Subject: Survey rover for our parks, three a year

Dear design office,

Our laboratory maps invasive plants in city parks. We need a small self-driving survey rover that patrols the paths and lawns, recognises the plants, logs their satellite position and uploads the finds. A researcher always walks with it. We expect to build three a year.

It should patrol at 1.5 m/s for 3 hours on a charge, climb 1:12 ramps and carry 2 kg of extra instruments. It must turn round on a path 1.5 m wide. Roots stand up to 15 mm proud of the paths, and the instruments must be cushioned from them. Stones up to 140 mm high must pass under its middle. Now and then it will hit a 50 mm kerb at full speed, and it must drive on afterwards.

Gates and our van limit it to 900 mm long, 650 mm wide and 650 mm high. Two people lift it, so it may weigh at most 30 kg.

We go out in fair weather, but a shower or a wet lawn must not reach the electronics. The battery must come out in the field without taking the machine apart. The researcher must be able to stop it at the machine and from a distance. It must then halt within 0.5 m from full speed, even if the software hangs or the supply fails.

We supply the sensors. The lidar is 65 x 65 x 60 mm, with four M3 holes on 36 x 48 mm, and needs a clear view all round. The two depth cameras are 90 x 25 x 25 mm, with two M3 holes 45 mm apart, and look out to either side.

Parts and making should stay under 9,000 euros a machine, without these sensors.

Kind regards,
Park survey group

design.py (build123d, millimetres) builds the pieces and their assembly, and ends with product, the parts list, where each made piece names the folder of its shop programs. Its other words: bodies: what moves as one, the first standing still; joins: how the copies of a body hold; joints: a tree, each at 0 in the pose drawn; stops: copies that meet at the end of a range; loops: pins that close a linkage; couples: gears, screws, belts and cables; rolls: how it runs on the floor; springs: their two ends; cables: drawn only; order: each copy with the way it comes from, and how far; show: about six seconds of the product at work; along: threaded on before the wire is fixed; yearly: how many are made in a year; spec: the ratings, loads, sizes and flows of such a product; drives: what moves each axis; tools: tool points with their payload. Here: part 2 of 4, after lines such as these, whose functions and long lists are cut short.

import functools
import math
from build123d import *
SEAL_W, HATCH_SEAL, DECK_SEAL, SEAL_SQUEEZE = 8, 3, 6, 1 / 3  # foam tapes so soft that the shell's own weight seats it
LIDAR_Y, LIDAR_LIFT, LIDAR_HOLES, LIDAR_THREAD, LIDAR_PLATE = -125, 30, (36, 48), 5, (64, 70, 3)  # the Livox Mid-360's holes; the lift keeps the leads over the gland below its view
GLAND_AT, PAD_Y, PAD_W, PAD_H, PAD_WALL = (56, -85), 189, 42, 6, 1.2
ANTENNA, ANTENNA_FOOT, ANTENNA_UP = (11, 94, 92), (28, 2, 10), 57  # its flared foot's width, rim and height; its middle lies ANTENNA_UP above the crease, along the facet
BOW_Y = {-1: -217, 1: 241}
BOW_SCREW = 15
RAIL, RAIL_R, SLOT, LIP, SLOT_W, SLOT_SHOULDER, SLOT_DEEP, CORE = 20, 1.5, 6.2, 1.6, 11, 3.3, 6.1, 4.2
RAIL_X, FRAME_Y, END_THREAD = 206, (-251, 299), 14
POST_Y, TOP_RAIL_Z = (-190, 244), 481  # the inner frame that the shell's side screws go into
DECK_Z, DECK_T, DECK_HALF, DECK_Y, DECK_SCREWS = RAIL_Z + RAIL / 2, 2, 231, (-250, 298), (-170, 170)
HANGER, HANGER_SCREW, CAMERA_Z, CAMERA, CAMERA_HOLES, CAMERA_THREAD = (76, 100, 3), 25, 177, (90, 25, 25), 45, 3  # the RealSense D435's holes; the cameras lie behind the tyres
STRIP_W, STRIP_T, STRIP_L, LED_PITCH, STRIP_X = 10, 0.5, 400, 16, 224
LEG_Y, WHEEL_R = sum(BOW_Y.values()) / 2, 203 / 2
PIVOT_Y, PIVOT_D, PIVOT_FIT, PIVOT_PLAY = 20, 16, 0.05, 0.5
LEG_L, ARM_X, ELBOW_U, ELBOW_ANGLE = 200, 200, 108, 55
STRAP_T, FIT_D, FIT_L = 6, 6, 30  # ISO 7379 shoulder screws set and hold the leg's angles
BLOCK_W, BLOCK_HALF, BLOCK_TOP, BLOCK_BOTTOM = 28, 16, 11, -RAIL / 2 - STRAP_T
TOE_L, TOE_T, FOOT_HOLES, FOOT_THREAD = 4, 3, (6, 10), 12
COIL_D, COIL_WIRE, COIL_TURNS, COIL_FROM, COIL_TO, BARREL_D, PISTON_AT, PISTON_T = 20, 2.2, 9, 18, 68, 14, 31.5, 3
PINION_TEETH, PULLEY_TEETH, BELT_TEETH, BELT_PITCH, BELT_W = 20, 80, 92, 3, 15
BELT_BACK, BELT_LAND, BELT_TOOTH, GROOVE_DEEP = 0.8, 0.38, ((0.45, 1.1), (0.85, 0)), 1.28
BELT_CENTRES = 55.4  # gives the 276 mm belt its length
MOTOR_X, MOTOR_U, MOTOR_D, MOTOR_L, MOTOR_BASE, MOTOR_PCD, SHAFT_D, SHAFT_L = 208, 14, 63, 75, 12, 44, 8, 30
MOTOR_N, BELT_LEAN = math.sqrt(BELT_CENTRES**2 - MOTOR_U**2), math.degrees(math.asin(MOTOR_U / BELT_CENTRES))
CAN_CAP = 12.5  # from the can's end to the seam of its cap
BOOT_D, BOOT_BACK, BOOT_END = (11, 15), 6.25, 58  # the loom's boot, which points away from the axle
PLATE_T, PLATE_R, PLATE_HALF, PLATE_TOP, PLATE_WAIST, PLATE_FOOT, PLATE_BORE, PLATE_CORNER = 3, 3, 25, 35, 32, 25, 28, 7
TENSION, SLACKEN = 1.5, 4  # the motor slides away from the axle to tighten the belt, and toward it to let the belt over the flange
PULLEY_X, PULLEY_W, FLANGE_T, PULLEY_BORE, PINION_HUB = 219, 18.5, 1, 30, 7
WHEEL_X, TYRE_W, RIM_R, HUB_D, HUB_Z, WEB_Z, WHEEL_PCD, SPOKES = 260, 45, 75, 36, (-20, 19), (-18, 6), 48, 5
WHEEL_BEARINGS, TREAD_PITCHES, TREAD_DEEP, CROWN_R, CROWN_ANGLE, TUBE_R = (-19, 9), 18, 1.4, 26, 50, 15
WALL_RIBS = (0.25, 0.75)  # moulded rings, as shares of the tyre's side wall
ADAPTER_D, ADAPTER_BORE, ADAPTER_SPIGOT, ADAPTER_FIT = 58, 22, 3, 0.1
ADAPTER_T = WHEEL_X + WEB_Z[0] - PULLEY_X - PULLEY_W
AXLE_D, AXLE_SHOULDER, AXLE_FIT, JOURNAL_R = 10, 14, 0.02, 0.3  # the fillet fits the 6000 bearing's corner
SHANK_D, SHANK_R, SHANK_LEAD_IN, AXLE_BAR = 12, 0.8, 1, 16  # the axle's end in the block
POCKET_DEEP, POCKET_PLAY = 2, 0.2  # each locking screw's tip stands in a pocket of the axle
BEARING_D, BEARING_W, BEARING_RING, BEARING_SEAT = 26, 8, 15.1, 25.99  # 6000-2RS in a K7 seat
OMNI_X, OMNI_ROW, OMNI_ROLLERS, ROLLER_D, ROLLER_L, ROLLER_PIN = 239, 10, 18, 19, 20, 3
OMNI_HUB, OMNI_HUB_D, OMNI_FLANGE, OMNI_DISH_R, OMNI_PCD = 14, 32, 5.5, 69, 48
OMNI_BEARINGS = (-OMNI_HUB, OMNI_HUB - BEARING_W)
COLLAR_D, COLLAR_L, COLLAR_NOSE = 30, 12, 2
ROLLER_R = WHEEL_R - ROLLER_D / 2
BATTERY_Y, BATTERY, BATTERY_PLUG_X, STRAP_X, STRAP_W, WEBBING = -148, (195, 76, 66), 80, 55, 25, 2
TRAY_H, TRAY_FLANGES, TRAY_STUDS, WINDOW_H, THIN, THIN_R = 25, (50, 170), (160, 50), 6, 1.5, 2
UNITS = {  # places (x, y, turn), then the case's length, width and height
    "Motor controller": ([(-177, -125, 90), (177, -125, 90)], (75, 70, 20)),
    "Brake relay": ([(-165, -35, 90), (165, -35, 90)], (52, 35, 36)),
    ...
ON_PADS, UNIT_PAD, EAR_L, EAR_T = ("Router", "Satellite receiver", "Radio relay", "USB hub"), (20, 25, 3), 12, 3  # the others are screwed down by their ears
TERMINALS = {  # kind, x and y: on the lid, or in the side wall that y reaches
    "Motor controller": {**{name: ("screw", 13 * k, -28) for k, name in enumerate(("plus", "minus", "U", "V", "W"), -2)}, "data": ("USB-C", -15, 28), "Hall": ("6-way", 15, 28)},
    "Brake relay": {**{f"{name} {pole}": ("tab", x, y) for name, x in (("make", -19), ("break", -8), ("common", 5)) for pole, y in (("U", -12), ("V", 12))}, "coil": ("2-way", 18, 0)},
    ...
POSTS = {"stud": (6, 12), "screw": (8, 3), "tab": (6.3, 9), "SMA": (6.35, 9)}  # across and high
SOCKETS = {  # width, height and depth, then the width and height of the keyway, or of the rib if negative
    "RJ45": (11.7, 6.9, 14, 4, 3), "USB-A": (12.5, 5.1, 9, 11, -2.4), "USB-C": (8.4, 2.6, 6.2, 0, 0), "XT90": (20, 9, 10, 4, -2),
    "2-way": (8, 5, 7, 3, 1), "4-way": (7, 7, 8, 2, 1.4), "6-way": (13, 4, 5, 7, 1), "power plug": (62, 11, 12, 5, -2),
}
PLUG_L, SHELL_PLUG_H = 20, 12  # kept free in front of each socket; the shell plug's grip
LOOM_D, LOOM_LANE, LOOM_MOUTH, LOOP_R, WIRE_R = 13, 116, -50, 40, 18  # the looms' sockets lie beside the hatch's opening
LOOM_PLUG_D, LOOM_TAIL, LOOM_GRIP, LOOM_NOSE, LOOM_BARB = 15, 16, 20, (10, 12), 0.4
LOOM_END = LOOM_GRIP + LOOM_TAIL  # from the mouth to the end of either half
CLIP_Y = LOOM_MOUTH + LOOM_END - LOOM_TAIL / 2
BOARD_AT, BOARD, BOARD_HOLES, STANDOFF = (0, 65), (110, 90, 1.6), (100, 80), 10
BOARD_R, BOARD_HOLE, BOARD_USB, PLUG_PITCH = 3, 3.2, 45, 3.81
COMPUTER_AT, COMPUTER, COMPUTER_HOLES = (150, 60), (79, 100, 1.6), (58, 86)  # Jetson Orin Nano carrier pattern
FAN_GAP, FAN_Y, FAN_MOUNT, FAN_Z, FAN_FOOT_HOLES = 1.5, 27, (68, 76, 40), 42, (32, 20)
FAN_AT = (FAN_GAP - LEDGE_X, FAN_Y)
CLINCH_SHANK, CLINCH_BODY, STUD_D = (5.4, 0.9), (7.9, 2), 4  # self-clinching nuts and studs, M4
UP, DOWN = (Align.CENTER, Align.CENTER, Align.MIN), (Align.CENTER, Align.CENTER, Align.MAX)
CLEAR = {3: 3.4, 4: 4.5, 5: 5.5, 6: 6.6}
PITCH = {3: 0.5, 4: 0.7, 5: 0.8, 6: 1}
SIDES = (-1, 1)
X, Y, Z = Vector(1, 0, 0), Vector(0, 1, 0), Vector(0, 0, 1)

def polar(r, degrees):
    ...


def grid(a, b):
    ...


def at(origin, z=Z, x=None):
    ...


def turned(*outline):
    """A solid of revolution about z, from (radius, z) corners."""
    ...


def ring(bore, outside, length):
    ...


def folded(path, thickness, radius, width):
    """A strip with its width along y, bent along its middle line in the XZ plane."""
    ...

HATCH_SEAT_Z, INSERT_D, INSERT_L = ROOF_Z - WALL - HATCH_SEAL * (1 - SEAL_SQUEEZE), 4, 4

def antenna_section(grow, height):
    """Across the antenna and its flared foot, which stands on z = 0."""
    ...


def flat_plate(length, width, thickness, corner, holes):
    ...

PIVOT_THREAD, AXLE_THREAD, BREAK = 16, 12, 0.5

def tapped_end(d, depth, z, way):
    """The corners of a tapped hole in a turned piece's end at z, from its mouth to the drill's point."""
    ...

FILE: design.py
def make_damper_spring():
    height = COIL_TO - COIL_FROM - COIL_WIRE
    with BuildPart() as spring:
        with BuildLine() as coil:
            Helix(height / COIL_TURNS, height, (COIL_D - COIL_WIRE) / 2, center=(0, 0, COIL_WIRE / 2 - COIL_TO))
        with BuildSketch(Plane(coil.line @ 0, z_dir=coil.line % 0)):
            Circle(COIL_WIRE / 2)
        sweep(path=coil.line, is_frenet=True)
    return spring.part


# ---------------------------------------------------------------- drive

PLATE_BEND = MOTOR_N - BLOCK_TOP - PLATE_T / 2
PLATE_PATH = [(-PLATE_TOP, PLATE_T / 2), (PLATE_BEND, PLATE_T / 2), (PLATE_BEND, PLATE_FOOT)]
PLATE_FOOT_EDGES = [s * (BLOCK_HALF + 1) - MOTOR_U for s in SIDES]
PLATE_FOOT_Z = MOTOR_X + PLATE_T - ARM_X + FOOT_HOLES[0]
MOTOR_HOLES = [polar(MOTOR_PCD / 2, 45 + 90 * k) for k in range(4)]


def motor_plate_face(length):
    """The plate as it lies flat, out to length along x; the slots point at the axle, and tension the belt."""
    near, far = PLATE_FOOT_EDGES
    with BuildSketch() as face:
        Polygon((-PLATE_TOP, -PLATE_HALF), (0, -PLATE_HALF), (PLATE_HALF, near), (length, near), (length, far), (PLATE_WAIST, far), (PLATE_HALF - 3, PLATE_HALF), (-PLATE_TOP, PLATE_HALF), align=None)
        fillet([v for v in face.vertices() if v.X <= PLATE_WAIST], PLATE_CORNER)
        with Locations(Rot(0, 0, -BELT_LEAN) * Pos((SLACKEN - TENSION) / 2, 0)):
            SlotCenterToCenter(TENSION + SLACKEN, PLATE_BORE, mode=Mode.SUBTRACT)
            with Locations(*MOTOR_HOLES):
                SlotCenterToCenter(TENSION + SLACKEN, CLEAR[4], mode=Mode.SUBTRACT)
    return face.sketch


def make_motor_plate_right():
    with BuildPart() as plate:
        add(folded(PLATE_PATH, PLATE_T, PLATE_R, 2 - 2 * PLATE_FOOT_EDGES[0]))
        extrude(motor_plate_face(PLATE_BEND + PLATE_T), amount=PLATE_FOOT, mode=Mode.INTERSECT)
        with Locations(*[at((PLATE_BEND, s * FOOT_HOLES[1] - MOTOR_U, PLATE_FOOT_Z), X) for s in SIDES]):
            Cylinder(CLEAR[4] / 2, PLATE_T, mode=Mode.SUBTRACT)
    return plate.part


def make_motor_plate_left():
    return mirror(make_motor_plate_right(), Plane.XZ)


def make_motor_stator():
    with BuildPart() as stator:
        add(turned((SHAFT_D / 2 + 0.05, 0), (MOTOR_D / 2 - 1, 0), (MOTOR_D / 2, -1), (MOTOR_D / 2, -MOTOR_BASE), (26, -MOTOR_BASE), (26, 9 - MOTOR_L), (SHAFT_D / 2 + 0.05, 9 - MOTOR_L)))
        with Locations(at((0, MOTOR_D / 2 - 2, -BOOT_BACK), Y, X)):
            Cone(BOOT_D[0] / 2, BOOT_D[1] / 2, BOOT_END - MOTOR_D / 2 + 2, align=UP)
        with Locations(*MOTOR_HOLES):
            Hole(2, 9)
    return stator.part


def make_motor_can():
    seam = CAN_CAP - MOTOR_L
    return turned((SHAFT_D / 2, -MOTOR_L), (MOTOR_D / 2 - 1, -MOTOR_L), (MOTOR_D / 2, 1 - MOTOR_L), (MOTOR_D / 2, seam - 0.3), (MOTOR_D / 2 - 0.3, seam), (MOTOR_D / 2, seam + 0.3), (MOTOR_D / 2, -MOTOR_BASE - 0.5), (26.6, -MOTOR_BASE - 0.5), (26.6, 8.8 - MOTOR_L), (SHAFT_D / 2, 8.8 - MOTOR_L))


def make_motor_shaft():
    with BuildPart() as shaft:
        add(turned((0, -MOTOR_L - 0.5), (SHAFT_D / 2, -MOTOR_L - 0.5), (SHAFT_D / 2, 0.2), (5, 0.2), (5, 1), (SHAFT_D / 2, 1), (SHAFT_D / 2, SHAFT_L - BREAK), (SHAFT_D / 2 - BREAK, SHAFT_L), (0, SHAFT_L)))
        with Locations((0, SHAFT_D / 2, 4)):  # flat for the pinion's set screw
            Box(SHAFT_D, 1, SHAFT_L, align=UP, mode=Mode.SUBTRACT)
        with BuildSketch(Plane.XY.offset(-MOTOR_L - 0.5)):  # socket of the screw that holds the can
            RegularPolygon(1.5, 6, major_radius=False)
        extrude(amount=2, mode=Mode.SUBTRACT)
    return shaft.part


def pitch_radius(teeth):
    return teeth * BELT_PITCH / (2 * math.pi)


def toothed(teeth, bore):
    """A flanged pulley from z = 0, with a groove on +x."""
    tip = pitch_radius(teeth) - BELT_LAND
    corners = [polar(r, 360 * k / teeth + math.degrees(w / tip)) for k in range(teeth) for r, w in ((tip, -1.1), (tip - GROOVE_DEEP, -0.85), (tip - GROOVE_DEEP, 0.85), (tip, 1.1))]
    with BuildPart() as pulley:
        with BuildSketch():
            Polygon(*corners, align=None)
        extrude(amount=PULLEY_W)
        with Locations((0, 0, 0), (0, 0, PULLEY_W - FLANGE_T)):
            Cylinder(tip + 2.3, FLANGE_T, align=UP)
        Hole(bore / 2)
    return pulley.part


def make_pinion():
    with BuildPart() as pinion:
        add(toothed(PINION_TEETH, SHAFT_D))
        with Locations((0, 0, -PINION_HUB)):
            add(ring(SHAFT_D, 17, PINION_HUB))
        with Locations(at((0, 0, -PINION_HUB / 2), Y)):
            Cylinder(2, 10, align=UP, mode=Mode.SUBTRACT)
    return pinion.part


WHEEL_BOLTS = [polar(WHEEL_PCD / 2, 360 * (k + 0.5) / SPOKES) for k in range(SPOKES)]


def make_wheel_pulley():
    with BuildPart() as pulley:
        add(toothed(PULLEY_TEETH, PULLEY_BORE))
        Cylinder(31, 2, align=UP, mode=Mode.SUBTRACT)
        with Locations(*WHEEL_BOLTS):
            Hole(2)
    return pulley.part


BELT_SLANT = math.asin((pitch_radius(PULLEY_TEETH) - pitch_radius(PINION_TEETH)) / BELT_CENTRES)


def on_belt(s, h):
    """The point s along the belt from the wheel pulley's far side, h outside the pitch line; the pinion lies on +x."""
    big, small, run = pitch_radius(PULLEY_TEETH), pitch_radius(PINION_TEETH), BELT_CENTRES * math.cos(BELT_SLANT)
    half, wrap = BELT_TEETH * BELT_PITCH / 2, big * (math.pi / 2 + BELT_SLANT)
    side, s = (1, s) if s <= half else (-1, 2 * half - s)
    if s <= wrap:
        return -(big + h) * math.cos(s / big), side * (big + h) * math.sin(s / big)
    if s <= wrap + run:
        return (big + h) * math.sin(BELT_SLANT) + (s - wrap) * math.cos(BELT_SLANT), side * ((big + h) * math.cos(BELT_SLANT) - (s - wrap) * math.sin(BELT_SLANT))
    return BELT_CENTRES + (small + h) * math.cos((half - s) / small), side * (small + h) * math.sin((half - s) / small)


def make_belt():
    tooth = [(-w, deep) for w, deep in BELT_TOOTH[::-1]] + list(BELT_TOOTH)
    big, small, lean = pitch_radius(PULLEY_TEETH) + BELT_BACK, pitch_radius(PINION_TEETH) + BELT_BACK, 90 - math.degrees(BELT_SLANT)
    (ax, ay), (bx, by) = polar(big, lean), polar(small, lean)
    with BuildPart() as belt:
        with BuildSketch(Plane.XY.offset((PULLEY_W - BELT_W) / 2)):
            with BuildLine():
                ThreePointArc((ax, ay), (-big, 0), (ax, -ay))
                Line((ax, -ay), (BELT_CENTRES + bx, -by))
                ThreePointArc((BELT_CENTRES + bx, -by), (BELT_CENTRES + small, 0), (BELT_CENTRES + bx, by))
                Line((BELT_CENTRES + bx, by), (ax, ay))
            make_face()
            Polygon(*[on_belt(k * BELT_PITCH + w, -BELT_LAND - deep) for k in range(BELT_TEETH) for w, deep in tooth][::-1], align=None, mode=Mode.SUBTRACT)
        extrude(amount=BELT_W)
    return belt.part


ADAPTER_RECESS = WEB_Z[0] - HUB_Z[0] + 0.5


def make_pulley_adapter():  # centres the pulley on the rim's hub
    spigot, recess, bore = (PULLEY_BORE - ADAPTER_FIT) / 2, (HUB_D + ADAPTER_FIT) / 2, ADAPTER_BORE / 2
    with BuildPart() as adapter:
        add(turned((bore, -ADAPTER_SPIGOT), (spigot - BREAK, -ADAPTER_SPIGOT), (spigot, BREAK - ADAPTER_SPIGOT), (spigot, 0), (ADAPTER_D / 2, 0), (ADAPTER_D / 2, ADAPTER_T), (recess + 0.3, ADAPTER_T), (recess, ADAPTER_T - 0.3), (recess, ADAPTER_T - ADAPTER_RECESS), (bore, ADAPTER_T - ADAPTER_RECESS)))
        with Locations(*WHEEL_BOLTS):
            Hole(CLEAR[4] / 2)
    return adapter.part


VALVE_D, VALVE_ANGLE, VALVE_LEAN = 6, -108, (1, -0.8, 0.6)
VALVE_AT = at((*polar(RIM_R - 5, VALVE_ANGLE), 0), Vector(*polar(-1, VALVE_ANGLE), 0), Z)


def make_rim():
    bed, lip, seat = RIM_R - 5, 17, BEARING_SEAT / 2
    with BuildPart() as rim:
        add(turned((RIM_R, lip), (RIM_R - 2, lip), (RIM_R - 3, lip - 1), (66, lip - 1), (65, lip - 3), (62, 0), (65, 3 - lip), (66, 1 - lip), (RIM_R - 3, 1 - lip), (RIM_R - 2, -lip), (RIM_R, -lip), (RIM_R, 2 - lip), (bed, 2 - lip), (bed, lip - 2), (RIM_R, lip - 2)))
        with BuildPart() as spoke:
            with BuildSketch(Plane.XZ):
                Polygon((15, -12), (66, -8), (66, lip - 2), (bed, lip - 2), (bed, lip), (63, lip), (56, 12), (15, 13), align=None)  # its end rises to a pad on the flange
            extrude(amount=12, both=True)
            with BuildSketch() as plan:
                Polygon((15, -6), (bed, -10), (bed, 10), (15, 6), align=None)
                fillet(plan.vertices().group_by(Axis.X)[-1], 4)
            extrude(amount=lip, both=True, mode=Mode.INTERSECT)
            with BuildSketch():
                with Locations((42, 0)):
                    SlotOverall(38, 8)
            extrude(amount=lip, both=True, mode=Mode.SUBTRACT)
        with PolarLocations(0, SPOKES - 1, 360 / SPOKES, 360 - 360 / SPOKES):
            add(spoke.part)
        add(turned((0, HUB_Z[0]), (HUB_D / 2, HUB_Z[0]), (HUB_D / 2, WEB_Z[0]), (30, WEB_Z[0]), (30, WEB_Z[1]), (HUB_D / 2, WEB_Z[1]), (HUB_D / 2, HUB_Z[1] - 1), (HUB_D / 2 - 1, HUB_Z[1]), (0, HUB_Z[1])))
        inner, outer = WHEEL_BEARINGS[0] + BEARING_W, WHEEL_BEARINGS[1]
        add(turned((0, HUB_Z[0]), (seat, HUB_Z[0]), (seat, inner), (seat - 2, inner), (seat - 2, outer), (seat, outer), (seat, HUB_Z[1]), (0, HUB_Z[1])), mode=Mode.SUBTRACT)
        with Locations(*[(x, y, WEB_Z[1]) for x, y in WHEEL_BOLTS]):
            CounterSinkHole(CLEAR[4] / 2, 4.5, counter_sink_angle=90)
        with Locations(VALVE_AT):
            Cylinder(VALVE_D / 2 + 0.1, 20, mode=Mode.SUBTRACT)
    return rim.part


def make_tyre():
    grooves, ribs, centre = [], [], WHEEL_R - CROWN_R
    for side in SIDES:  # a long and a short curved groove in each pitch, swept back from the crown
        for turn, points in ((0, ((-10, 1.5), (0, 8), (6, 18))), (0.5, ((-3, 8), (2, 13), (4.5, 18)))):
            with BuildPart() as groove:
                with BuildSketch(Plane.YZ.offset(WHEEL_R - 16)):
                    with BuildLine(mode=Mode.PRIVATE) as line:
                        ThreePointArc(*[(a, side * b) for a, b in points])
                    SlotArc(line.edge(), 1.8)
                extrude(amount=18)
                Torus(centre, CROWN_R - TREAD_DEEP, rotation=(0, 0, 180), mode=Mode.SUBTRACT)
            grooves += [groove.part.rotate(Axis.Z, 360 * (k + turn - 0.3 + side / 50) / TREAD_PITCHES) for k in range(TREAD_PITCHES)]
    r, z = polar(CROWN_R, CROWN_ANGLE)
    with BuildPart() as tyre:
        with BuildSketch(Plane.XZ):
            with BuildLine():
                Line((WHEEL_R, -0.2), (WHEEL_R, 0.2))  # the mould's parting line
                for side in SIDES:
                    crown = TangentArc((WHEEL_R, side * 0.2), (centre + r, side * z), tangent=(0, side))
                    wall = TangentArc(crown @ 1, (RIM_R, side * (TYRE_W / 2 - 4.5)), tangent=crown % 1)
                    ribs += [wall @ f for f in WALL_RIBS]
                    Polyline((RIM_R, side * (TYRE_W / 2 - 4.5)), (RIM_R, side * TUBE_R), (RIM_R - 5, side * TUBE_R))
                Line((RIM_R - 5, -TUBE_R), (RIM_R - 5, TUBE_R))
            make_face()
            with Locations(*ribs):
                Circle(0.6)
            with Locations((RIM_R + 4, 0)):  # the room for the inner tube
                Circle(TUBE_R + 0.05, mode=Mode.SUBTRACT)
        revolve(axis=Axis.Z)
        add(grooves, mode=Mode.SUBTRACT)
    return tyre.part


def make_inner_tube():
    with BuildPart() as tube:
        with BuildSketch(Plane.XZ):
            for r, mode in ((TUBE_R, Mode.ADD), (TUBE_R - 1, Mode.SUBTRACT)):
                flat = math.sqrt(r * r - (9 + r - TUBE_R) ** 2)
                with BuildLine(mode=Mode.PRIVATE) as skin:
                    arc = ThreePointArc((RIM_R - 5 + TUBE_R - r, -flat), (RIM_R + 4 + r, 0), (RIM_R - 5 + TUBE_R - r, flat))
                    Line(arc @ 1, arc @ 0)
                make_face(skin.edges(), mode=mode)
        revolve(axis=Axis.Z)
        with Locations(VALVE_AT):
            Cylinder(VALVE_D / 2 + 0.02, 6, mode=Mode.SUBTRACT)
    return tube.part


def make_valve():
    r, nut, knee = VALVE_D / 2, 8.15, 13
    with BuildPart() as valve:
        add(turned((0, -2), (r + 2, -2), (r + 2, -1), (r, -1), (r, nut), (r + 1.5, nut), (r + 1.5, nut + 1.5), (r, nut + 1.5), (r, knee), (0, knee)))
        with Locations(at((0, 0, knee), VALVE_LEAN)):
            Sphere(r + 0.3)
            add(turned((0, 0), (r, 0), (r, 9), (r + 1, 9), (r + 1, 19), (r, 20), (0, 20)))
    return valve.part


AXLE_FROM = ARM_X - BLOCK_W / 2
DRIVE_SEAT, DRIVE_END = WHEEL_X + WHEEL_BEARINGS[0] - AXLE_FROM, WHEEL_X + WHEEL_BEARINGS[1] + BEARING_W - 0.3 - AXLE_FROM
OMNI_SEAT, OMNI_END = OMNI_X - OMNI_HUB - AXLE_FROM, OMNI_X + OMNI_HUB + COLLAR_NOSE + COLLAR_L + 1 - AXLE_FROM


COLLAR_SCREW = OMNI_X + OMNI_HUB + COLLAR_NOSE + COLLAR_L / 2
SHANK_FLOOR, JOURNAL_FLOOR = SHANK_D / 2 - POCKET_DEEP, AXLE_D / 2 - POCKET_DEEP
DRIVE_POCKETS = [(1, SHANK_FLOOR, BLOCK_W / 2, 5 + POCKET_PLAY)]  # side along x, floor, z and diameter
OMNI_POCKETS = DRIVE_POCKETS + [(-1, JOURNAL_FLOOR, COLLAR_SCREW - AXLE_FROM, 6 + POCKET_PLAY)]


def stub_axle(seat, end, tip, pockets):
    """From the shank's end; tip closes the outline at the wheel's end."""
    shank, journal, bar, shoulder = (SHANK_D - AXLE_FIT) / 2, (AXLE_D - AXLE_FIT) / 2, AXLE_BAR / 2, AXLE_SHOULDER / 2
    with BuildPart() as axle:
        with BuildSketch(Plane.XZ) as half:
            Polygon((0, 0), (shank - BREAK, 0), (shank, BREAK), (shank, BLOCK_W), (bar, BLOCK_W), (bar, seat - bar + shoulder), (shoulder, seat), (journal, seat), (journal, end - BREAK), (journal - BREAK, end), *tip, align=None)
            for corner, radius in (((shank, BLOCK_W), SHANK_R), ((journal, seat), JOURNAL_R)):
                fillet(half.vertices().sort_by_distance(corner)[0], radius)
        revolve(axis=Axis.Z)
        for side, floor, z, across in pockets:
            with Locations(at((side * floor, 0, z), X * side)):
                Cylinder(across / 2, AXLE_D, align=UP, mode=Mode.SUBTRACT)
    return axle.part


def make_drive_axle():
    return stub_axle(DRIVE_SEAT, DRIVE_END, tapped_end(5, AXLE_THREAD, DRIVE_END, -1), DRIVE_POCKETS)


def make_omni_axle():
    return stub_axle(OMNI_SEAT, OMNI_END, [(0, OMNI_END)], OMNI_POCKETS)


SPACER_BORE = 10.2
DRIVE_SPACER, OMNI_SPACER = (b - a - BEARING_W for a, b in (WHEEL_BEARINGS, OMNI_BEARINGS))


def make_drive_spacer():
    return ring(SPACER_BORE, AXLE_SHOULDER, DRIVE_SPACER)


def make_omni_spacer():
    return ring(SPACER_BORE, AXLE_SHOULDER, OMNI_SPACER)


def make_collar():
    top, bore = COLLAR_NOSE + COLLAR_L, AXLE_D / 2
    with BuildPart() as collar:
        add(turned((bore, 0), (AXLE_SHOULDER / 2, 0), (AXLE_SHOULDER / 2, COLLAR_NOSE), (COLLAR_D / 2, COLLAR_NOSE), (COLLAR_D / 2, top - 1), (COLLAR_D / 2 - 1, top), (bore, top)))
        with Locations(at((0, 0, COLLAR_NOSE + COLLAR_L / 2), X)):
            Cylinder(3, COLLAR_D / 2, align=UP, mode=Mode.SUBTRACT)
    return collar.part


OMNI_STAGGER = 180 / OMNI_ROLLERS
OMNI_BOLTS = [polar(OMNI_PCD / 2, OMNI_STAGGER / 2 + 60 * k) for k in range(6)]
ROLLER_SEATS = [Rot(0, 0, 2 * OMNI_STAGGER * k) * at((ROLLER_R, 0, OMNI_ROW), Y, X) for k in range(OMNI_ROLLERS)]


def make_omni_disc():
    face, back, floor = OMNI_ROW + 3, OMNI_ROW - 3, OMNI_FLANGE + 2.5
    with BuildPart() as clamp:  # the screw and nut that clamp two roller pins
        with Locations((0, 0, face)):
            add(cap_screw(3, face - back + 5))
        with BuildSketch(Plane.XY.offset(back)):
            RegularPolygon(LOCK_NUTS[3][0] / 2, 6, major_radius=False)
        extrude(amount=-3)
    with BuildPart() as disc:
        add(turned((OMNI_HUB_D / 2, OMNI_FLANGE), (OMNI_DISH_R - 5, OMNI_FLANGE), (OMNI_DISH_R + 1, OMNI_ROW), (OMNI_DISH_R + 7, OMNI_ROW), (OMNI_DISH_R + 7, back), (WHEEL_R - 4, back), (WHEEL_R - 4, face), (OMNI_DISH_R, face), (OMNI_DISH_R - 6, floor), (OMNI_HUB_D / 2, floor)))
        with Locations(*ROLLER_SEATS):
            Box(ROLLER_D + 2, ROLLER_D, ROLLER_L + 0.6, mode=Mode.SUBTRACT)
            Cylinder(ROLLER_PIN / 2, ROLLER_L + 4)
        with PolarLocations(ROLLER_R - 1, OMNI_ROLLERS, OMNI_STAGGER):
            add(clamp.part)
        with Locations(*OMNI_BOLTS):
            Hole(2)
    return disc.part


def make_omni_hub():
    seat, shoulder, r = BEARING_SEAT / 2, OMNI_BEARINGS[1], OMNI_HUB_D / 2
    half = [(seat - 2, shoulder), (seat, shoulder), (seat, OMNI_HUB), (r, OMNI_HUB), (r, OMNI_FLANGE), (30, OMNI_FLANGE)]
    with BuildPart() as hub:
        add(turned(*half, *[(a, -z) for a, z in half[::-1]]))
        with Locations(*OMNI_BOLTS):
            Hole(2)
    return hub.part


def make_omni_bolt():  # with its nut
    grip = OMNI_FLANGE + 2.5
    with BuildPart() as bolt:
        with Locations((0, 0, grip)):
            add(cap_screw(4, 2 * grip + 6))
        with Locations(at((0, 0, -grip), -Z)):
            add(lock_nut(4))
    return bolt.part


def make_omni_roller():
    r, half = ROLLER_D / 2, ROLLER_L / 2
    with BuildPart() as roller:
        with BuildSketch(Plane.XZ):
            with BuildLine():
                Polyline((r - 0.5, half - 1), (r - 1.5, half), (ROLLER_PIN / 2 + 0.05, half), (ROLLER_PIN / 2 + 0.05, -half), (r - 1.5, -half), (r - 0.5, 1 - half))
                ThreePointArc((r - 0.5, 1 - half), (r, 0), (r - 0.5, half - 1))
            make_face()
        revolve(axis=Axis.Z)
    return roller.part


# ---------------------------------------------------------------- deck

TRAY_PATHS = [[(s * (size / 2 + 1 + THIN / 2), z) for s in SIDES for z in (THIN / 2, TRAY_H)[::s]] for size in BATTERY[:2]]
TRAY_FLOOR = [size + 2 - 2 * THIN_R for size in BATTERY[:2]]
WINDOW_W, WINDOW_Y = STRAP_W + 2, TRAY_FLOOR[1] / 2 - 1
BATTERY_Z = THIN + WEBBING
FAN_PATH = [(-FAN_MOUNT[1] + FAN_Z, DECK_T / 2), (FAN_Z - DECK_T / 2, DECK_T / 2), (FAN_Z - DECK_T / 2, FAN_MOUNT[2])]


def unit_places(name):
    lift = UNIT_PAD[2] if name in ON_PADS else 0
    return [Pos(x, y, DECK_Z + DECK_T + lift) * Rot(0, 0, turn) for x, y, turn in UNITS[name][0]]


def unit_screws(name):
    return [(s * (UNITS[name][1][0] + EAR_L) / 2, 0) for s in SIDES]


def shifted(centre, points):
    return [(centre[0] + x, centre[1] + y) for x, y in points]


UNIT_HOLES = [tuple((place * Pos(*p)).position)[:2] for name in UNITS if name not in ON_PADS for place in unit_places(name) for p in unit_screws(name)]
STANDOFF_HOLES = shifted(BOARD_AT, grid(*BOARD_HOLES)) + shifted(COMPUTER_AT, grid(*COMPUTER_HOLES))
BATTERY_HOLES = shifted((0, BATTERY_Y), grid(*TRAY_STUDS))
FAN_DECK_HOLES = shifted(FAN_AT, [(FAN_FOOT_HOLES[0], s * FAN_FOOT_HOLES[1]) for s in SIDES])
DECK_HOLES = [(x, y) for x in DECK_SCREWS for y in BOW_Y.values()]
FRAME_BOLTS = [(s * BOW_SCREW, y) for s in SIDES for y in BOW_Y.values()]
CLIP_W, CLIP_T, CLIP_BEND, CLIP_HOLE, CLIP_SCREW, CLIP_END = 12, 1.4, 1, 5.3, 14.5, 20.5  # nylon P-clip 13
CLIP_LEGS, CLIP_AXIS = 2 * CLIP_T + 0.2, LOOM_D / 2 + CLIP_T
CLIP_HOLES = [(side * (LOOM_LANE + CLIP_SCREW), CLIP_Y) for side in SIDES]
CLINCH_HOLES = UNIT_HOLES + FAN_DECK_HOLES + CLIP_HOLES


def make_deck():
    with BuildPart() as deck:
        with BuildSketch():
            with Locations((0, sum(DECK_Y) / 2)):
                RectangleRounded(2 * DECK_HALF, DECK_Y[1] - DECK_Y[0], 3)
            with Locations(*[(s * RAIL_X, y) for s in SIDES for y in POST_Y]):
                RectangleRounded(RAIL + 2, RAIL + 2, 2, mode=Mode.SUBTRACT)
            for d, holes in ((CLEAR[3], STANDOFF_HOLES), (CLEAR[4], BATTERY_HOLES), (CLINCH_SHANK[0], CLINCH_HOLES), (CLEAR[5], DECK_HOLES), (17, FRAME_BOLTS)):
                with Locations(*holes):
                    Circle(d / 2, mode=Mode.SUBTRACT)
        extrude(amount=DECK_T)
    return deck.part


def make_deck_seal():
    width, length = 2 * DECK_HALF - 2, DECK_Y[1] - DECK_Y[0] - 2
    with BuildPart() as tape:
        with BuildSketch():
            Rectangle(width, length)
            Rectangle(width - 2 * SEAL_W, length - 2 * SEAL_W, mode=Mode.SUBTRACT)
        extrude(amount=DECK_SEAL)
    return tape.part


def make_battery_tray():
    with BuildPart() as tray:
        Box(*TRAY_FLOOR, THIN, align=UP)
        for path, width, turn in zip(TRAY_PATHS, TRAY_FLANGES, (0, 90)):
            add(folded(path, THIN, THIN_R, width), rotation=(0, 0, turn))
        with Locations(*grid(2 * STRAP_X, 2 * WINDOW_Y + WINDOW_H)):  # the straps pass through the bends
            Box(WINDOW_W, WINDOW_H, WINDOW_H, align=UP, mode=Mode.SUBTRACT)
        with Locations(*grid(*TRAY_STUDS)):
            Hole(STUD_D / 2)
    return tray.part


def make_battery_strap():  # under the pack, out through the tray's windows and over the top
    pack, wall = BATTERY[1] / 2, BATTERY[1] / 2 + 1 + THIN
    half = [(pack, BATTERY_Z), (wall, WINDOW_H), (wall, TRAY_H), (pack, BATTERY_Z + BATTERY[2])]
    inside = half + [(-y, z) for y, z in half[::-1]]
    with BuildPart() as strap:
        with BuildSketch(Plane.YZ):
            Polygon(*inside, align=None)
            offset(amount=WEBBING)
            Polygon(*inside, align=None, mode=Mode.SUBTRACT)
        extrude(amount=STRAP_W / 2, both=True)
    return strap.part


def make_fan_bracket():  # the fan's axis is z, the foot lies toward +x
    with BuildPart() as bracket:
        add(folded(FAN_PATH, DECK_T, THIN_R, FAN_MOUNT[0]))
        Hole(FAN_BORE / 2)
        with Locations(*grid(FAN_P, FAN_P)):
            Hole(STUD_D / 2)
        with Locations(*[at((FAN_Z, s * FAN_FOOT_HOLES[1], FAN_FOOT_HOLES[0]), X) for s in SIDES]):
            Hole(CLEAR[4] / 2, 2 * DECK_T)
    return bracket.part


def make_power_board():
    return flat_plate(*BOARD, BOARD_R, [(x, y, BOARD_HOLE) for x, y in grid(*BOARD_HOLES)])


def socket(kind):
    """The room for a keyed plug, below z = 0."""
    wide, high, deep, key_w, key_h = SOCKETS[kind]
    with BuildPart() as room:
        with BuildSketch():
            RectangleRounded(wide, high, 0.5 if key_w else 1.2)
            if key_w:
                with Locations((0, (high + key_h) / 2)):
                    Rectangle(key_w, abs(key_h), mode=Mode.ADD if key_h > 0 else Mode.SUBTRACT)
        extrude(amount=-deep)
    return room.part


def post(kind):
    across, high = POSTS[kind]
    with BuildPart() as metal:
        if kind == "tab":
            Box(0.8, across, high, align=UP)
        else:
            Cylinder(across / 2, high, align=UP)
        if kind == "stud":
            with BuildSketch():
                RegularPolygon(5, 6, major_radius=False)
            extrude(amount=5)
        with Locations((0, 0, high)):
            if kind == "screw":
                Box(1.2, across, 2, mode=Mode.SUBTRACT)
            if kind == "SMA":
                Hole(2.3, 2)
    return metal.part


def make_battery():
    with BuildPart() as pack:
        Box(*BATTERY, align=UP)
        fillet(pack.edges(), 3)
        with Locations((BATTERY_PLUG_X, 0, BATTERY[2])):
            add(socket("XT90"), mode=Mode.SUBTRACT)
    return pack.part


def pad(size):
    with BuildPart() as block:
        Box(*size, align=UP)
    return block.part


def make_shell_plug():
    with BuildPart() as plug:
        add(socket("power plug"))
        Box(*SOCKETS["power plug"][:2], SHELL_PLUG_H, align=UP)
        fillet(plug.edges().group_by(Axis.Z)[-1], 1)
    return plug.part

def loom_nose(grow):
    """The plug's nose from the mouth on, with the bead that latches it."""
    r, long = LOOM_NOSE[0] / 2 + grow, LOOM_NOSE[1]
    return [(r, 0), (r, long / 2 - 0.5), (r + LOOM_BARB, long / 2), (r, long / 2 + 2), (r, long + 5 * grow), (0, long + 5 * grow)]


def make_loom_plug():  # from its mouth; it passes the shell's hole
    r, (nose, long) = LOOM_PLUG_D / 2, LOOM_NOSE
    with BuildPart() as plug:
        add(turned((0, -LOOM_END), (LOOM_D / 2, -LOOM_END), (LOOM_D / 2, -LOOM_GRIP), (r, 1 - LOOM_GRIP), (r, 0), *loom_nose(0)))
        with Locations((0, nose / 2, 0)):
            Box(2, 2, long, align=UP, mode=Mode.SUBTRACT)  # keyway
    return plug.part


def make_loom_socket():  # from its mouth; the clip holds its tail, behind the shoulder
    r, (nose, long) = LOOM_PLUG_D / 2, LOOM_NOSE
    with BuildPart() as body:
        add(turned((r, 0), (r, LOOM_GRIP + 1), (LOOM_D / 2, LOOM_GRIP + 2), (LOOM_D / 2, LOOM_END), (0, LOOM_END), *loom_nose(0.05)[::-1]))
        with Locations((0, nose / 2, 1)):
            Box(1.8, 1.8, long, align=UP)  # key
    return body.part


def make_loom_clip():
    r, bend = (LOOM_D + CLIP_T) / 2, CLIP_BEND + CLIP_T / 2
    upper = CLIP_LEGS - CLIP_T / 2
    fall = math.degrees(math.asin((CLIP_AXIS - upper - bend) / (r + bend)))
    knee = polar(r + bend, fall)[0]
    with BuildPart() as clip:
        with BuildLine(Plane.XZ) as path:
            Line((CLIP_END, CLIP_T / 2), (0, CLIP_T / 2))
            CenterArc((0, CLIP_AXIS), r, -90, -270 - fall)
            CenterArc((knee, upper + bend), bend, 180 - fall, 90 + fall)
            Line((knee, upper), (CLIP_END, upper))
        with BuildSketch(Plane((CLIP_END, 0, CLIP_T / 2), Y, -X)):
            Rectangle(CLIP_W, CLIP_T)
        sweep(path=path.line)
        with Locations((CLIP_SCREW, 0)):
            Hole(CLIP_HOLE / 2)
        fillet(clip.edges().filter_by(Axis.Z).group_by(Axis.X)[-1], 0.4 * CLIP_W)
    return clip.part


def port(name, which):
    """Where a terminal lies on its unit; z points out of the case."""
    (_, x, y), (_, width, height) = TERMINALS[name][which], UNITS[name][1]
    return at((x, y, height / 2), Y * y, X) if abs(y) == width / 2 else Pos(x, y, height)


def cased_unit(name, fins=0, fuse=None):
    """A bought unit in its case, with its ears, terminals and keyed sockets."""
    length, width, height = UNITS[name][1]
    with BuildPart() as unit:
        Box(length, width, height, align=UP)
        fillet(unit.edges().filter_by(Axis.Z), 4)
        if name not in ON_PADS:
            with BuildSketch():
                RectangleRounded(length + 2 * EAR_L, width - 8, 4)
                with Locations(*unit_screws(name)):
                    Circle(CLEAR[4] / 2, mode=Mode.SUBTRACT)
            extrude(amount=EAR_T)
        with Locations((0, 0, height)):
            if fins:
                with GridLocations(length / (fins + 1), 0, fins, 1):
                    Box(3, width - 32, 8, mode=Mode.SUBTRACT)
            if fuse:
                Box(*fuse, align=UP)
        for which, (kind, _, _) in TERMINALS[name].items():
            with Locations(port(name, which)):
                add(post(kind) if kind in POSTS else socket(kind), mode=Mode.ADD if kind in POSTS else Mode.SUBTRACT)
    return unit.part


BLADE_FUSE, MIDI_FUSE, PORT_BLOCK = (19, 5, 12), (16, 12, 8), (17, 15.5, 15)
COMPUTER_PORTS = {name: (kind, at((-COMPUTER[0] / 2, 16 * k, COMPUTER[2] + PORT_BLOCK[2] / 2), -X, Y)) for k, (name, kind) in enumerate((("power", "2-way"), ("right camera", "USB-A"), ("left camera", "USB-A"), ("hub", "USB-A"), ("router", "RJ45")), -2)}


def make_computer():
    with BuildPart() as computer:
        add(flat_plate(*COMPUTER, 3, [(x, y, 3.2) for x, y in grid(*COMPUTER_HOLES)]))
        for kind, place in COMPUTER_PORTS.values():
            with Locations(place):
                Box(*PORT_BLOCK[1:], PORT_BLOCK[0], align=DOWN)
                add(socket(kind), mode=Mode.SUBTRACT)
        with Locations((10, 0, COMPUTER[2])):  # module, heat sink and its fan
            Box(45, 70, 7, align=UP)
            Box(40, 58, 24, align=UP)
        with Locations((10, 0, COMPUTER[2] + 24)):
            add(ring(14, 35, 12).moved(Pos(0, 0, -6)), mode=Mode.SUBTRACT)
    return computer.part


# ---------------------------------------------------------------- bought sensors and fittings

LIDAR_W, LIDAR_BODY, LIDAR_RING, LIDAR_H, LIDAR_DOME, LIDAR_PLUG_Z, LIDAR_PLUG_L = 65, 28, 39, 60, 21, 12, 34


def make_lidar_body():
    with BuildPart() as body:
        with BuildSketch():
            RectangleRounded(LIDAR_W, LIDAR_W, 8)
        extrude(amount=LIDAR_BODY)
        fillet(body.edges().group_by(Axis.Z)[-1], 4)
        add(turned((0, LIDAR_BODY), (LIDAR_W / 2 - 4.5, LIDAR_BODY), (LIDAR_DOME + 2, LIDAR_BODY + 4), (LIDAR_DOME + 2, LIDAR_RING - 6), (LIDAR_DOME + 3, LIDAR_RING - 6), (LIDAR_DOME + 3, LIDAR_RING), (0, LIDAR_RING)))  # shoulder, neck and ring
        with Locations((0, 0, 6)):
            with GridLocations(LIDAR_W, 6, 2, 8):  # cooling fins
                Box(12, 3, LIDAR_H, align=UP, mode=Mode.SUBTRACT)
        with BuildSketch(Plane.XY.offset(3)):  # the base plate's seam
            RectangleRounded(LIDAR_W + 2, LIDAR_W + 2, 9)
            RectangleRounded(LIDAR_W - 0.6, LIDAR_W - 0.6, 7.7, mode=Mode.SUBTRACT)
        extrude(amount=0.4, mode=Mode.SUBTRACT)
        with Locations((0, 0, LIDAR_RING - 5)):
            with PolarLocations(LIDAR_DOME + 3, 30):
                Box(1.2, 2, 4, align=UP, mode=Mode.SUBTRACT)
        with Locations(*grid(*LIDAR_HOLES)):
            Cylinder(1.5, LIDAR_THREAD, align=UP, mode=Mode.SUBTRACT)
    return body.part


def make_lidar_dome():
    with BuildPart() as dome:
        Sphere(LIDAR_DOME)
        split(bisect_by=Plane.XY)
    return dome.part


def make_lidar_plug():  # M12
    return turned((0, 0), (6, 0), (6, 5), (7.5, 5), (7.5, 18), (6.5, 18), (5, LIDAR_PLUG_L), (0, LIDAR_PLUG_L))


def make_antenna():
    thick, length, height = ANTENNA
    with BuildPart() as antenna:
        extrude(antenna_section(0, height), amount=length / 2, both=True)
        fillet(antenna.edges().filter_by(Axis.X).group_by(Axis.Z)[-1], 6)
        fillet([e for e in antenna.edges() if abs(e.center().X) > thick / 2 - 0.01 and e.center().Z > height - 0.01], 1.2)
        with Locations(at((0, length / 2, 20), Y)):  # the lead's ribbed sleeve
            Cone(3.4, 2.6, 12, align=UP)
            for k in range(4):
                with Locations((0, 0, 3 * k)):
                    Cylinder(4 - 0.2 * k, 2, align=UP)
    return antenna.part


def make_satellite_antenna():
    with BuildPart() as patch:
        Box(35, 35, 1, align=UP)
        Box(25, 25, PAD_H - PAD_WALL - 0.2, align=UP)
    return patch.part


def make_camera_body():
    with BuildPart() as body:
        with BuildSketch():
            RectangleRounded(*CAMERA[:2], 9)
        extrude(amount=CAMERA[2] - 1)
        with Locations(*[(s * CAMERA_HOLES / 2, 0) for s in SIDES]):
            Cylinder(1.5, CAMERA_THREAD, align=UP, mode=Mode.SUBTRACT)
    return body.part


def make_camera_glass():
    with BuildPart() as glass:
        with BuildSketch(Plane.XY.offset(CAMERA[2] - 1)):
            RectangleRounded(CAMERA[0] - 1, CAMERA[1] - 1, 8.5)
            for x, d in ((-32, 13), (-3, 15), (18, 13), (33, 8)):  # two imagers, projector and colour lens
                with Locations((x, 0)):
                    Circle(d / 2, mode=Mode.SUBTRACT)
        extrude(amount=1)
    return glass.part


CAMERA_PLUG = (-CAMERA[0] / 2 - 5, 30, 10)


def make_camera_plug():  # angled USB-C
    x, top, z = CAMERA_PLUG
    with BuildPart() as plug:
        with Locations((x, top / 2 - 8, z)):
            Box(10, top - 4, 7)
        fillet(plug.edges().filter_by(Axis.Y), 2)
        with Locations(at((x, top - 10, z), Y)):
            Cone(3.2, 2.5, 10, align=UP)
    return plug.part


def make_light_strip():
    with BuildPart() as strip:
        Box(STRIP_L, STRIP_W, STRIP_T, align=UP)
        with GridLocations(LED_PITCH, 0, STRIP_L // LED_PITCH, 1):
            Box(5, 5, STRIP_T + 1.6, align=UP)
    return strip.part


def make_charge_cap():  # screws into the socket
    r, bore, thread, head = CIRCULAR_CONNECTOR_MATE / 2, CIRCULAR_CONNECTOR_CORE / 2 + 0.3, CIRCULAR_CONNECTOR_DEEP - 1, 8
    with BuildPart() as cap:
        add(turned((0, 1), (bore, 1), (bore, -thread), (r, -thread), (r, 0), (r + 2.5, 0), (r + 2.5, head), (0, head)))
        with PolarLocations(r + 2.8, 12):
            Cylinder(0.9, head, align=UP, mode=Mode.SUBTRACT)
    return cap.part


# ---------------------------------------------------------------- standard parts

CAP_HEADS, BUTTON_HEADS = {3: (5.5, 2.5), 4: (7, 3), 5: (8.5, 4), 6: (10, 5)}, {3: (5.7, 1.65, 2), 4: (7.6, 2.2, 2.5), 5: (9.5, 2.75, 3)}
LOCK_NUTS = {3: (5.5, 2.4, 4), 4: (7, 3.2, 5), 5: (8, 4.7, 6.2)}


def socket_screw(head, d, length, key, top, deep):
    with BuildPart() as screw:
        add(turned((0, -length), (0.38 * d, -length), (d / 2, 0.12 * d - length), *head, (0, top)))
        with BuildSketch(Plane.XY.offset(top)):
            RegularPolygon(key / 2, 6, major_radius=False)
        extrude(amount=-deep, mode=Mode.SUBTRACT)
    return screw.part


def cap_screw(d, length):
    across, key = CAP_HEADS[d]
    return socket_screw([(d / 2, 0), (across / 2, 0), (across / 2, 0.9 * d), (0.45 * across, d)], d, length, key, d, 0.55 * d)


def button_screw(d, length):
    across, high, key = BUTTON_HEADS[d]
    return socket_screw([(d / 2, 0), (across / 2, 0), (across / 2, 0.15 * high), (0.45 * across, 0.4 * high), (0.34 * across, 0.76 * high), (0.2 * across, high)], d, length, key, high, 0.6 * high)


def countersunk_screw(d, length):
    return socket_screw([(d / 2, -0.62 * d), (1.12 * d, 0)], d, length, 0.625 * d, 0, 0.44 * d)


def set_screw(d, length):
    return socket_screw([(d / 2, 0)], d, length, d / 2, 0, 0.39 * length)


FIT_HEAD, FIT_THREAD, FIT_NECK, FIT_RELIEF, FIT_SOCKET = (10, 4.5), 9.5, (3.86, 2.4), 2, (3, 2.4)  # ISO 7379, shoulder 6, thread M5


def shoulder_screw(length):
    """The shoulder's end lies on z = 0, and the thread below it."""
    (across, high), (neck, free), (key, deep) = FIT_HEAD, FIT_NECK, FIT_SOCKET
    with BuildPart() as screw:
        with Locations((0, 0, length + high)):
            Cylinder(across / 2, high, align=DOWN)
        chamfer(screw.edges().group_by(Axis.Z)[-1], 0.04 * across)
        with BuildSketch(Plane.XY.offset(length + high)):
            RegularPolygon(key / 2, 6, major_radius=False)
        extrude(amount=-deep, mode=Mode.SUBTRACT)
        with Locations((0, 0, length)):
            Cylinder(0.47 * FIT_D, FIT_RELIEF, align=DOWN)
        Cylinder(FIT_D / 2, length - FIT_RELIEF, align=UP)
        chamfer(screw.edges().group_by(Axis.Z)[0], 0.03 * FIT_D)
        Cylinder(neck / 2, free, align=DOWN)
        with Locations((0, 0, -free)):
            Cylinder(2.5, FIT_THREAD - free, align=DOWN)
        chamfer(screw.edges().group_by(Axis.Z)[0], 0.6 * PITCH[5])
    return screw.part


FLANGE_NUT_D, FLANGE_NUT_FLATS, FLANGE_NUT_H, FLANGE_NUT_RIM = 5, 8, 5, 11.8  # DIN 6923


def make_flange_nut():
    with BuildPart() as nut:
        with BuildSketch():
            RegularPolygon(FLANGE_NUT_FLATS / 2, 6, major_radius=False)
        extrude(amount=FLANGE_NUT_H)
        add(turned((0, 0), (FLANGE_NUT_RIM / 2, 0), (FLANGE_NUT_RIM / 2, 1), (FLANGE_NUT_FLATS / 2 - 0.5, 2), (0, 2)))
        Hole(FLANGE_NUT_D / 2)
    return nut.part


def lock_nut(d):
    flats, body, high = LOCK_NUTS[d]
    with BuildPart() as nut:
        with BuildSketch():
            RegularPolygon(flats / 2, 6, major_radius=False)
        extrude(amount=body)
        with Locations((0, 0, body)):
            Cone(0.47 * flats, 0.4 * flats, high - body, align=UP)
        Hole(d / 2)
    return nut.part


def make_bearing_inner():
    with BuildPart() as inner:
        add(ring(AXLE_D, BEARING_RING, BEARING_W))
        chamfer(inner.edges().filter_by(GeomType.CIRCLE).group_by(SortBy.RADIUS)[0], JOURNAL_R)
    return inner.part


def make_bearing_outer():
    r, bore = BEARING_D / 2, BEARING_RING / 2 + 0.05
    return turned((bore, 0.3), (r - 2, 0.3), (r - 2, 0), (r, 0), (r, BEARING_W), (r - 2, BEARING_W), (r - 2, BEARING_W - 0.3), (bore, BEARING_W - 0.3))


SLOT_NUT_THREAD = 5  # thread diameter
SLOT_NUT_L = 11.5  # length along the groove
SLOT_NUT_W = 9.6  # width under the lips
SLOT_NUT_B = 3.7  # thickness under the lips
SLOT_NUT_EDGE = 1.9  # height of the upright sides, above the bevels
SLOT_NUT_NECK = 5.8  # width of the rib that stands in the opening
SLOT_NUT_RIB = 0.8  # height of that rib
SLOT_NUT_END = 4  # from the thread's axis to the near end
SLOT_NUT_BALL = 2  # the sprung ball presses on the groove's floor, and keeps the nut where it is put


def make_slot_nut():
    low = SLOT_NUT_W / 2 - (SLOT_NUT_B - SLOT_NUT_EDGE)
    half = [(low, -SLOT_NUT_B), (SLOT_NUT_W / 2, -SLOT_NUT_EDGE), (SLOT_NUT_W / 2, 0), (SLOT_NUT_NECK / 2, 0), (SLOT_NUT_NECK / 2, SLOT_NUT_RIB)]
    with BuildPart() as nut:
        with BuildSketch(Plane.YZ.offset(-SLOT_NUT_END)):
            Polygon(*half, *[(-y, z) for y, z in half[::-1]], align=None)
        extrude(amount=SLOT_NUT_L)
        with Locations((SLOT_NUT_L - SLOT_NUT_END - SLOT_NUT_BALL / 2 - 0.6, 0, SLOT_NUT_BALL / 2 + LIP - SLOT_DEEP)):
            Sphere(SLOT_NUT_BALL / 2)
        Hole(SLOT_NUT_THREAD / 2)
    return nut.part


def make_clinch_nut():
    (shank, deep), (across, high) = CLINCH_SHANK, CLINCH_BODY
    return turned((2, -deep), (shank / 2, -deep), (shank / 2, 0), (across / 2, 0), (across / 2, high), (2, high))


def make_insert():
    return turned((1.5, -INSERT_L), (INSERT_D / 2, -INSERT_L), (INSERT_D / 2, 0), (1.5, 0))


def clinch_stud(length):
    return turned((0, 0), (STUD_D / 2, 0), (STUD_D / 2, length - 0.5), (STUD_D / 2 - 0.5, length), (0, length))


FLANGED_BUSH_BORE = PIVOT_D  # shaft diameter
FLANGED_BUSH_OD = 18  # housing bore
FLANGED_BUSH_L = 12  # length in all, flange included
FLANGED_BUSH_FLANGE = 24  # flange diameter
FLANGED_BUSH_T = 1  # flange thickness
FLANGED_BUSH_CH = 0.8  # length of the lead-in outside


def make_flanged_bush_bush():
    with BuildPart() as bush:
        with Locations((0, 0, FLANGED_BUSH_T - FLANGED_BUSH_L)):
            Cylinder(FLANGED_BUSH_OD / 2, FLANGED_BUSH_L, align=(Align.CENTER, Align.CENTER, Align.MIN))
        chamfer(bush.edges().filter_by(GeomType.CIRCLE).sort_by(Axis.Z)[0], FLANGED_BUSH_CH, FLANGED_BUSH_CH * math.tan(math.radians(30)), reference=bush.faces().filter_by(GeomType.CYLINDER)[0])
        Cylinder(FLANGED_BUSH_FLANGE / 2, FLANGED_BUSH_T, align=(Align.CENTER, Align.CENTER, Align.MIN))
        Cylinder(FLANGED_BUSH_BORE / 2, 3 * FLANGED_BUSH_L, mode=Mode.SUBTRACT)
        rims = bush.edges().filter_by(GeomType.CIRCLE)
        chamfer(rims.group_by(Axis.Z)[-1].sort_by(SortBy.RADIUS)[0], 0.3 * FLANGED_BUSH_T)
        fillet(rims.group_by(Axis.Z)[-1].sort_by(SortBy.RADIUS)[-1], 0.2 * FLANGED_BUSH_T)
    return bush.part


ROUND_ROCKER_SWITCH_HOLE = 20  # hole in the panel
ROUND_ROCKER_SWITCH_BEZEL = 24  # bezel's diameter
ROUND_ROCKER_SWITCH_LIP = 5  # bezel's height above the panel
ROUND_ROCKER_SWITCH_RIM = (2, 1.5)  # width and height of the rim that guards the rocker
ROUND_ROCKER_SWITCH_PANEL_MIN = 0.8  # thinnest panel
ROUND_ROCKER_SWITCH_PANEL_MAX = 2.5  # thickest panel
ROUND_ROCKER_SWITCH_DEPTH = 14  # body behind the panel's front, without terminals
ROUND_ROCKER_SWITCH_BALL = 16.6  # rocker's diameter
ROUND_ROCKER_SWITCH_TIP = 10  # rocker's tilt to either side
ROUND_ROCKER_SWITCH_TABS = [(0, -3.5), (0, 3.5)]  # terminals' places
ROUND_ROCKER_SWITCH_TAB = 4.8  # terminals' width
ROUND_ROCKER_SWITCH_TAB_T = 0.8  # terminals' thickness
ROUND_ROCKER_SWITCH_TAB_L = 8  # terminals' length


def make_round_rocker_switch_body():
    r, down = ROUND_ROCKER_SWITCH_HOLE / 2 - 0.15, (Align.CENTER, Align.CENTER, Align.MAX)
    with BuildPart() as body:
        Cylinder(ROUND_ROCKER_SWITCH_BEZEL / 2, ROUND_ROCKER_SWITCH_LIP, align=(Align.CENTER, Align.CENTER, Align.MIN))
        fillet(body.edges().group_by(Axis.Z)[-1], ROUND_ROCKER_SWITCH_RIM[0] / 2)
        with Locations((0, 0, ROUND_ROCKER_SWITCH_LIP)):
            Cylinder(ROUND_ROCKER_SWITCH_BEZEL / 2 - ROUND_ROCKER_SWITCH_RIM[0], ROUND_ROCKER_SWITCH_RIM[1], align=down, mode=Mode.SUBTRACT)
        Cylinder(r, ROUND_ROCKER_SWITCH_DEPTH, align=down)
        with BuildSketch(Plane.XZ):
            for s in (-1, 1):
                with BuildLine():
                    Polyline((s * (r - 1), -ROUND_ROCKER_SWITCH_PANEL_MIN), (s * (r + 0.15), -ROUND_ROCKER_SWITCH_PANEL_MIN), (s * (r + 0.9), -ROUND_ROCKER_SWITCH_PANEL_MAX - 0.4), (s * (r - 0.2), -ROUND_ROCKER_SWITCH_DEPTH + 1), (s * (r - 1), -ROUND_ROCKER_SWITCH_DEPTH + 1), close=True)
                make_face()
        extrude(amount=2.5, both=True)  # sprung wings: their slope grips the hole's back edge at any panel thickness
        Sphere(ROUND_ROCKER_SWITCH_BALL / 2 + 0.2, mode=Mode.SUBTRACT)  # the seat that the rocker tips in
        with Locations(*[(x, y, 0.5 - ROUND_ROCKER_SWITCH_DEPTH) for x, y in ROUND_ROCKER_SWITCH_TABS]):
            Box(ROUND_ROCKER_SWITCH_TAB, ROUND_ROCKER_SWITCH_TAB_T, ROUND_ROCKER_SWITCH_TAB_L + 0.5, align=down)
        with Locations(*[Location((x, y, 3 - ROUND_ROCKER_SWITCH_DEPTH - ROUND_ROCKER_SWITCH_TAB_L), (90, 0, 0)) for x, y in ROUND_ROCKER_SWITCH_TABS]):
            Cylinder(ROUND_ROCKER_SWITCH_TAB / 6, 2, mode=Mode.SUBTRACT)
    return body.part


def make_round_rocker_switch_rocker():
    r, up = ROUND_ROCKER_SWITCH_BALL / 2, ROUND_ROCKER_SWITCH_LIP - ROUND_ROCKER_SWITCH_RIM[1]
    with BuildPart() as rocker:
        with Locations(Location((0, 0, 0), (ROUND_ROCKER_SWITCH_TIP, 0, 0))):
            Sphere(r)  # a ball cut to a rocker, so that it tips in its seat without a gap
            with Locations((0, 0, -r / 2)):
                Box(2 * r, 2 * r, r, align=(Align.CENTER, Align.CENTER, Align.MAX), mode=Mode.SUBTRACT)
            for side, align in ((1, Align.MIN), (-1, Align.MAX)):
                with Locations(Location((0, 0, up), (side * ROUND_ROCKER_SWITCH_TIP, 0, 0))):
                    Box(3 * r, 3 * r, 2 * r, align=(Align.CENTER, align, Align.MIN), mode=Mode.SUBTRACT)
    return rocker.part


EMERGENCY_STOP_D = 22  # threaded body in the hole
EMERGENCY_STOP_COLLAR = 29.5  # collar diameter
EMERGENCY_STOP_COLLAR_H = 11  # collar height
EMERGENCY_STOP_HEAD = 40  # mushroom head diameter
EMERGENCY_STOP_HEAD_H = 19  # head height
EMERGENCY_STOP_RISE = 39  # head's top above the panel, without a key
EMERGENCY_STOP_TRAVEL = 5  # travel to the latch
EMERGENCY_STOP_KEY_D = 0  # lock barrel in the head, 0 for twist release
EMERGENCY_STOP_PANEL = 2  # panel thickness that it is drawn for
EMERGENCY_STOP_MAX_PANEL = 5  # thickest panel
EMERGENCY_STOP_NUT = 29  # fixing ring diameter
EMERGENCY_STOP_NUT_H = 6  # fixing ring height
EMERGENCY_STOP_DEEP = 47  # depth behind the panel's front, without solder tabs
EMERGENCY_STOP_BLOCK_W = 10  # width of one contact block
EMERGENCY_STOP_BLOCK_L = 38  # length of the contact blocks
EMERGENCY_STOP_BLOCKS = 2  # contact blocks side by side
EMERGENCY_STOP_SCREW = 5.5  # head of a terminal screw, turned from behind (0: solder tabs)
EMERGENCY_STOP_TERM_W = 0  # solder tab's width (0: screw terminals)
EMERGENCY_STOP_TERM_T = 0  # solder tab's thickness
EMERGENCY_STOP_TERM_L = 0  # solder tab's length


def make_emergency_stop_body():
    with BuildPart() as body:
        Cylinder(EMERGENCY_STOP_COLLAR / 2, EMERGENCY_STOP_COLLAR_H, align=(Align.CENTER, Align.CENTER, Align.MIN))
        fillet(body.edges().group_by(Axis.Z)[-1], 1.2)
        Cylinder(EMERGENCY_STOP_D / 2, EMERGENCY_STOP_MAX_PANEL + EMERGENCY_STOP_NUT_H + 2, rotation=(180, 0, 0), align=(Align.CENTER, Align.CENTER, Align.MIN))
        with Locations((0, 0, EMERGENCY_STOP_COLLAR_H)):
            Cylinder(0.41 * EMERGENCY_STOP_D + 0.15, 2 * EMERGENCY_STOP_TRAVEL + 2, mode=Mode.SUBTRACT)  # the head's stem slides here
    return body.part


def make_emergency_stop_head():
    with BuildPart() as head:
        with Locations((0, 0, EMERGENCY_STOP_RISE - EMERGENCY_STOP_HEAD_H / 2)):
            Cylinder(EMERGENCY_STOP_HEAD / 2, EMERGENCY_STOP_HEAD_H)
        fillet(head.edges().group_by(Axis.Z)[-1], 0.5 * EMERGENCY_STOP_HEAD_H)
        fillet(head.edges().group_by(Axis.Z)[0], 1.5)
        with Locations((0, 0, EMERGENCY_STOP_COLLAR_H - 0.8)):
            Cylinder(0.41 * EMERGENCY_STOP_D, EMERGENCY_STOP_RISE - EMERGENCY_STOP_COLLAR_H - 2, align=(Align.CENTER, Align.CENTER, Align.MIN))
        if EMERGENCY_STOP_KEY_D:
            with Locations((0, 0, EMERGENCY_STOP_RISE - 1)):
                Cylinder(EMERGENCY_STOP_KEY_D / 2, 5, align=(Align.CENTER, Align.CENTER, Align.MIN))
            with Locations((0, 0, EMERGENCY_STOP_RISE + 4)):
                Box(2, 0.55 * EMERGENCY_STOP_KEY_D, 6, mode=Mode.SUBTRACT)  # keyway
        else:
            with BuildSketch(Plane.XY.offset(EMERGENCY_STOP_RISE)):  # arrows that show the way to turn
                for a in (0, 120, 240):
                    SlotArc(CenterArc((0, 0), 0.19 * EMERGENCY_STOP_HEAD, a, 60), 0.035 * EMERGENCY_STOP_HEAD)
                    with Locations(Location((0.19 * EMERGENCY_STOP_HEAD * math.cos(math.radians(a)), 0.19 * EMERGENCY_STOP_HEAD * math.sin(math.radians(a)), 0), (0, 0, a + 30))):
                        RegularPolygon(0.07 * EMERGENCY_STOP_HEAD, 3)
            extrude(amount=-0.7, mode=Mode.SUBTRACT)
    return head.part


def make_emergency_stop_nut():
    with BuildPart() as nut:
        with Locations((0, 0, -EMERGENCY_STOP_PANEL - EMERGENCY_STOP_NUT_H / 2)):
            Cylinder(EMERGENCY_STOP_NUT / 2, EMERGENCY_STOP_NUT_H)
            with PolarLocations(EMERGENCY_STOP_NUT / 2, 12):
                Cylinder(0.05 * EMERGENCY_STOP_NUT, EMERGENCY_STOP_NUT_H, mode=Mode.SUBTRACT)
            Cylinder(EMERGENCY_STOP_D / 2, EMERGENCY_STOP_NUT_H, mode=Mode.SUBTRACT)
    return nut.part
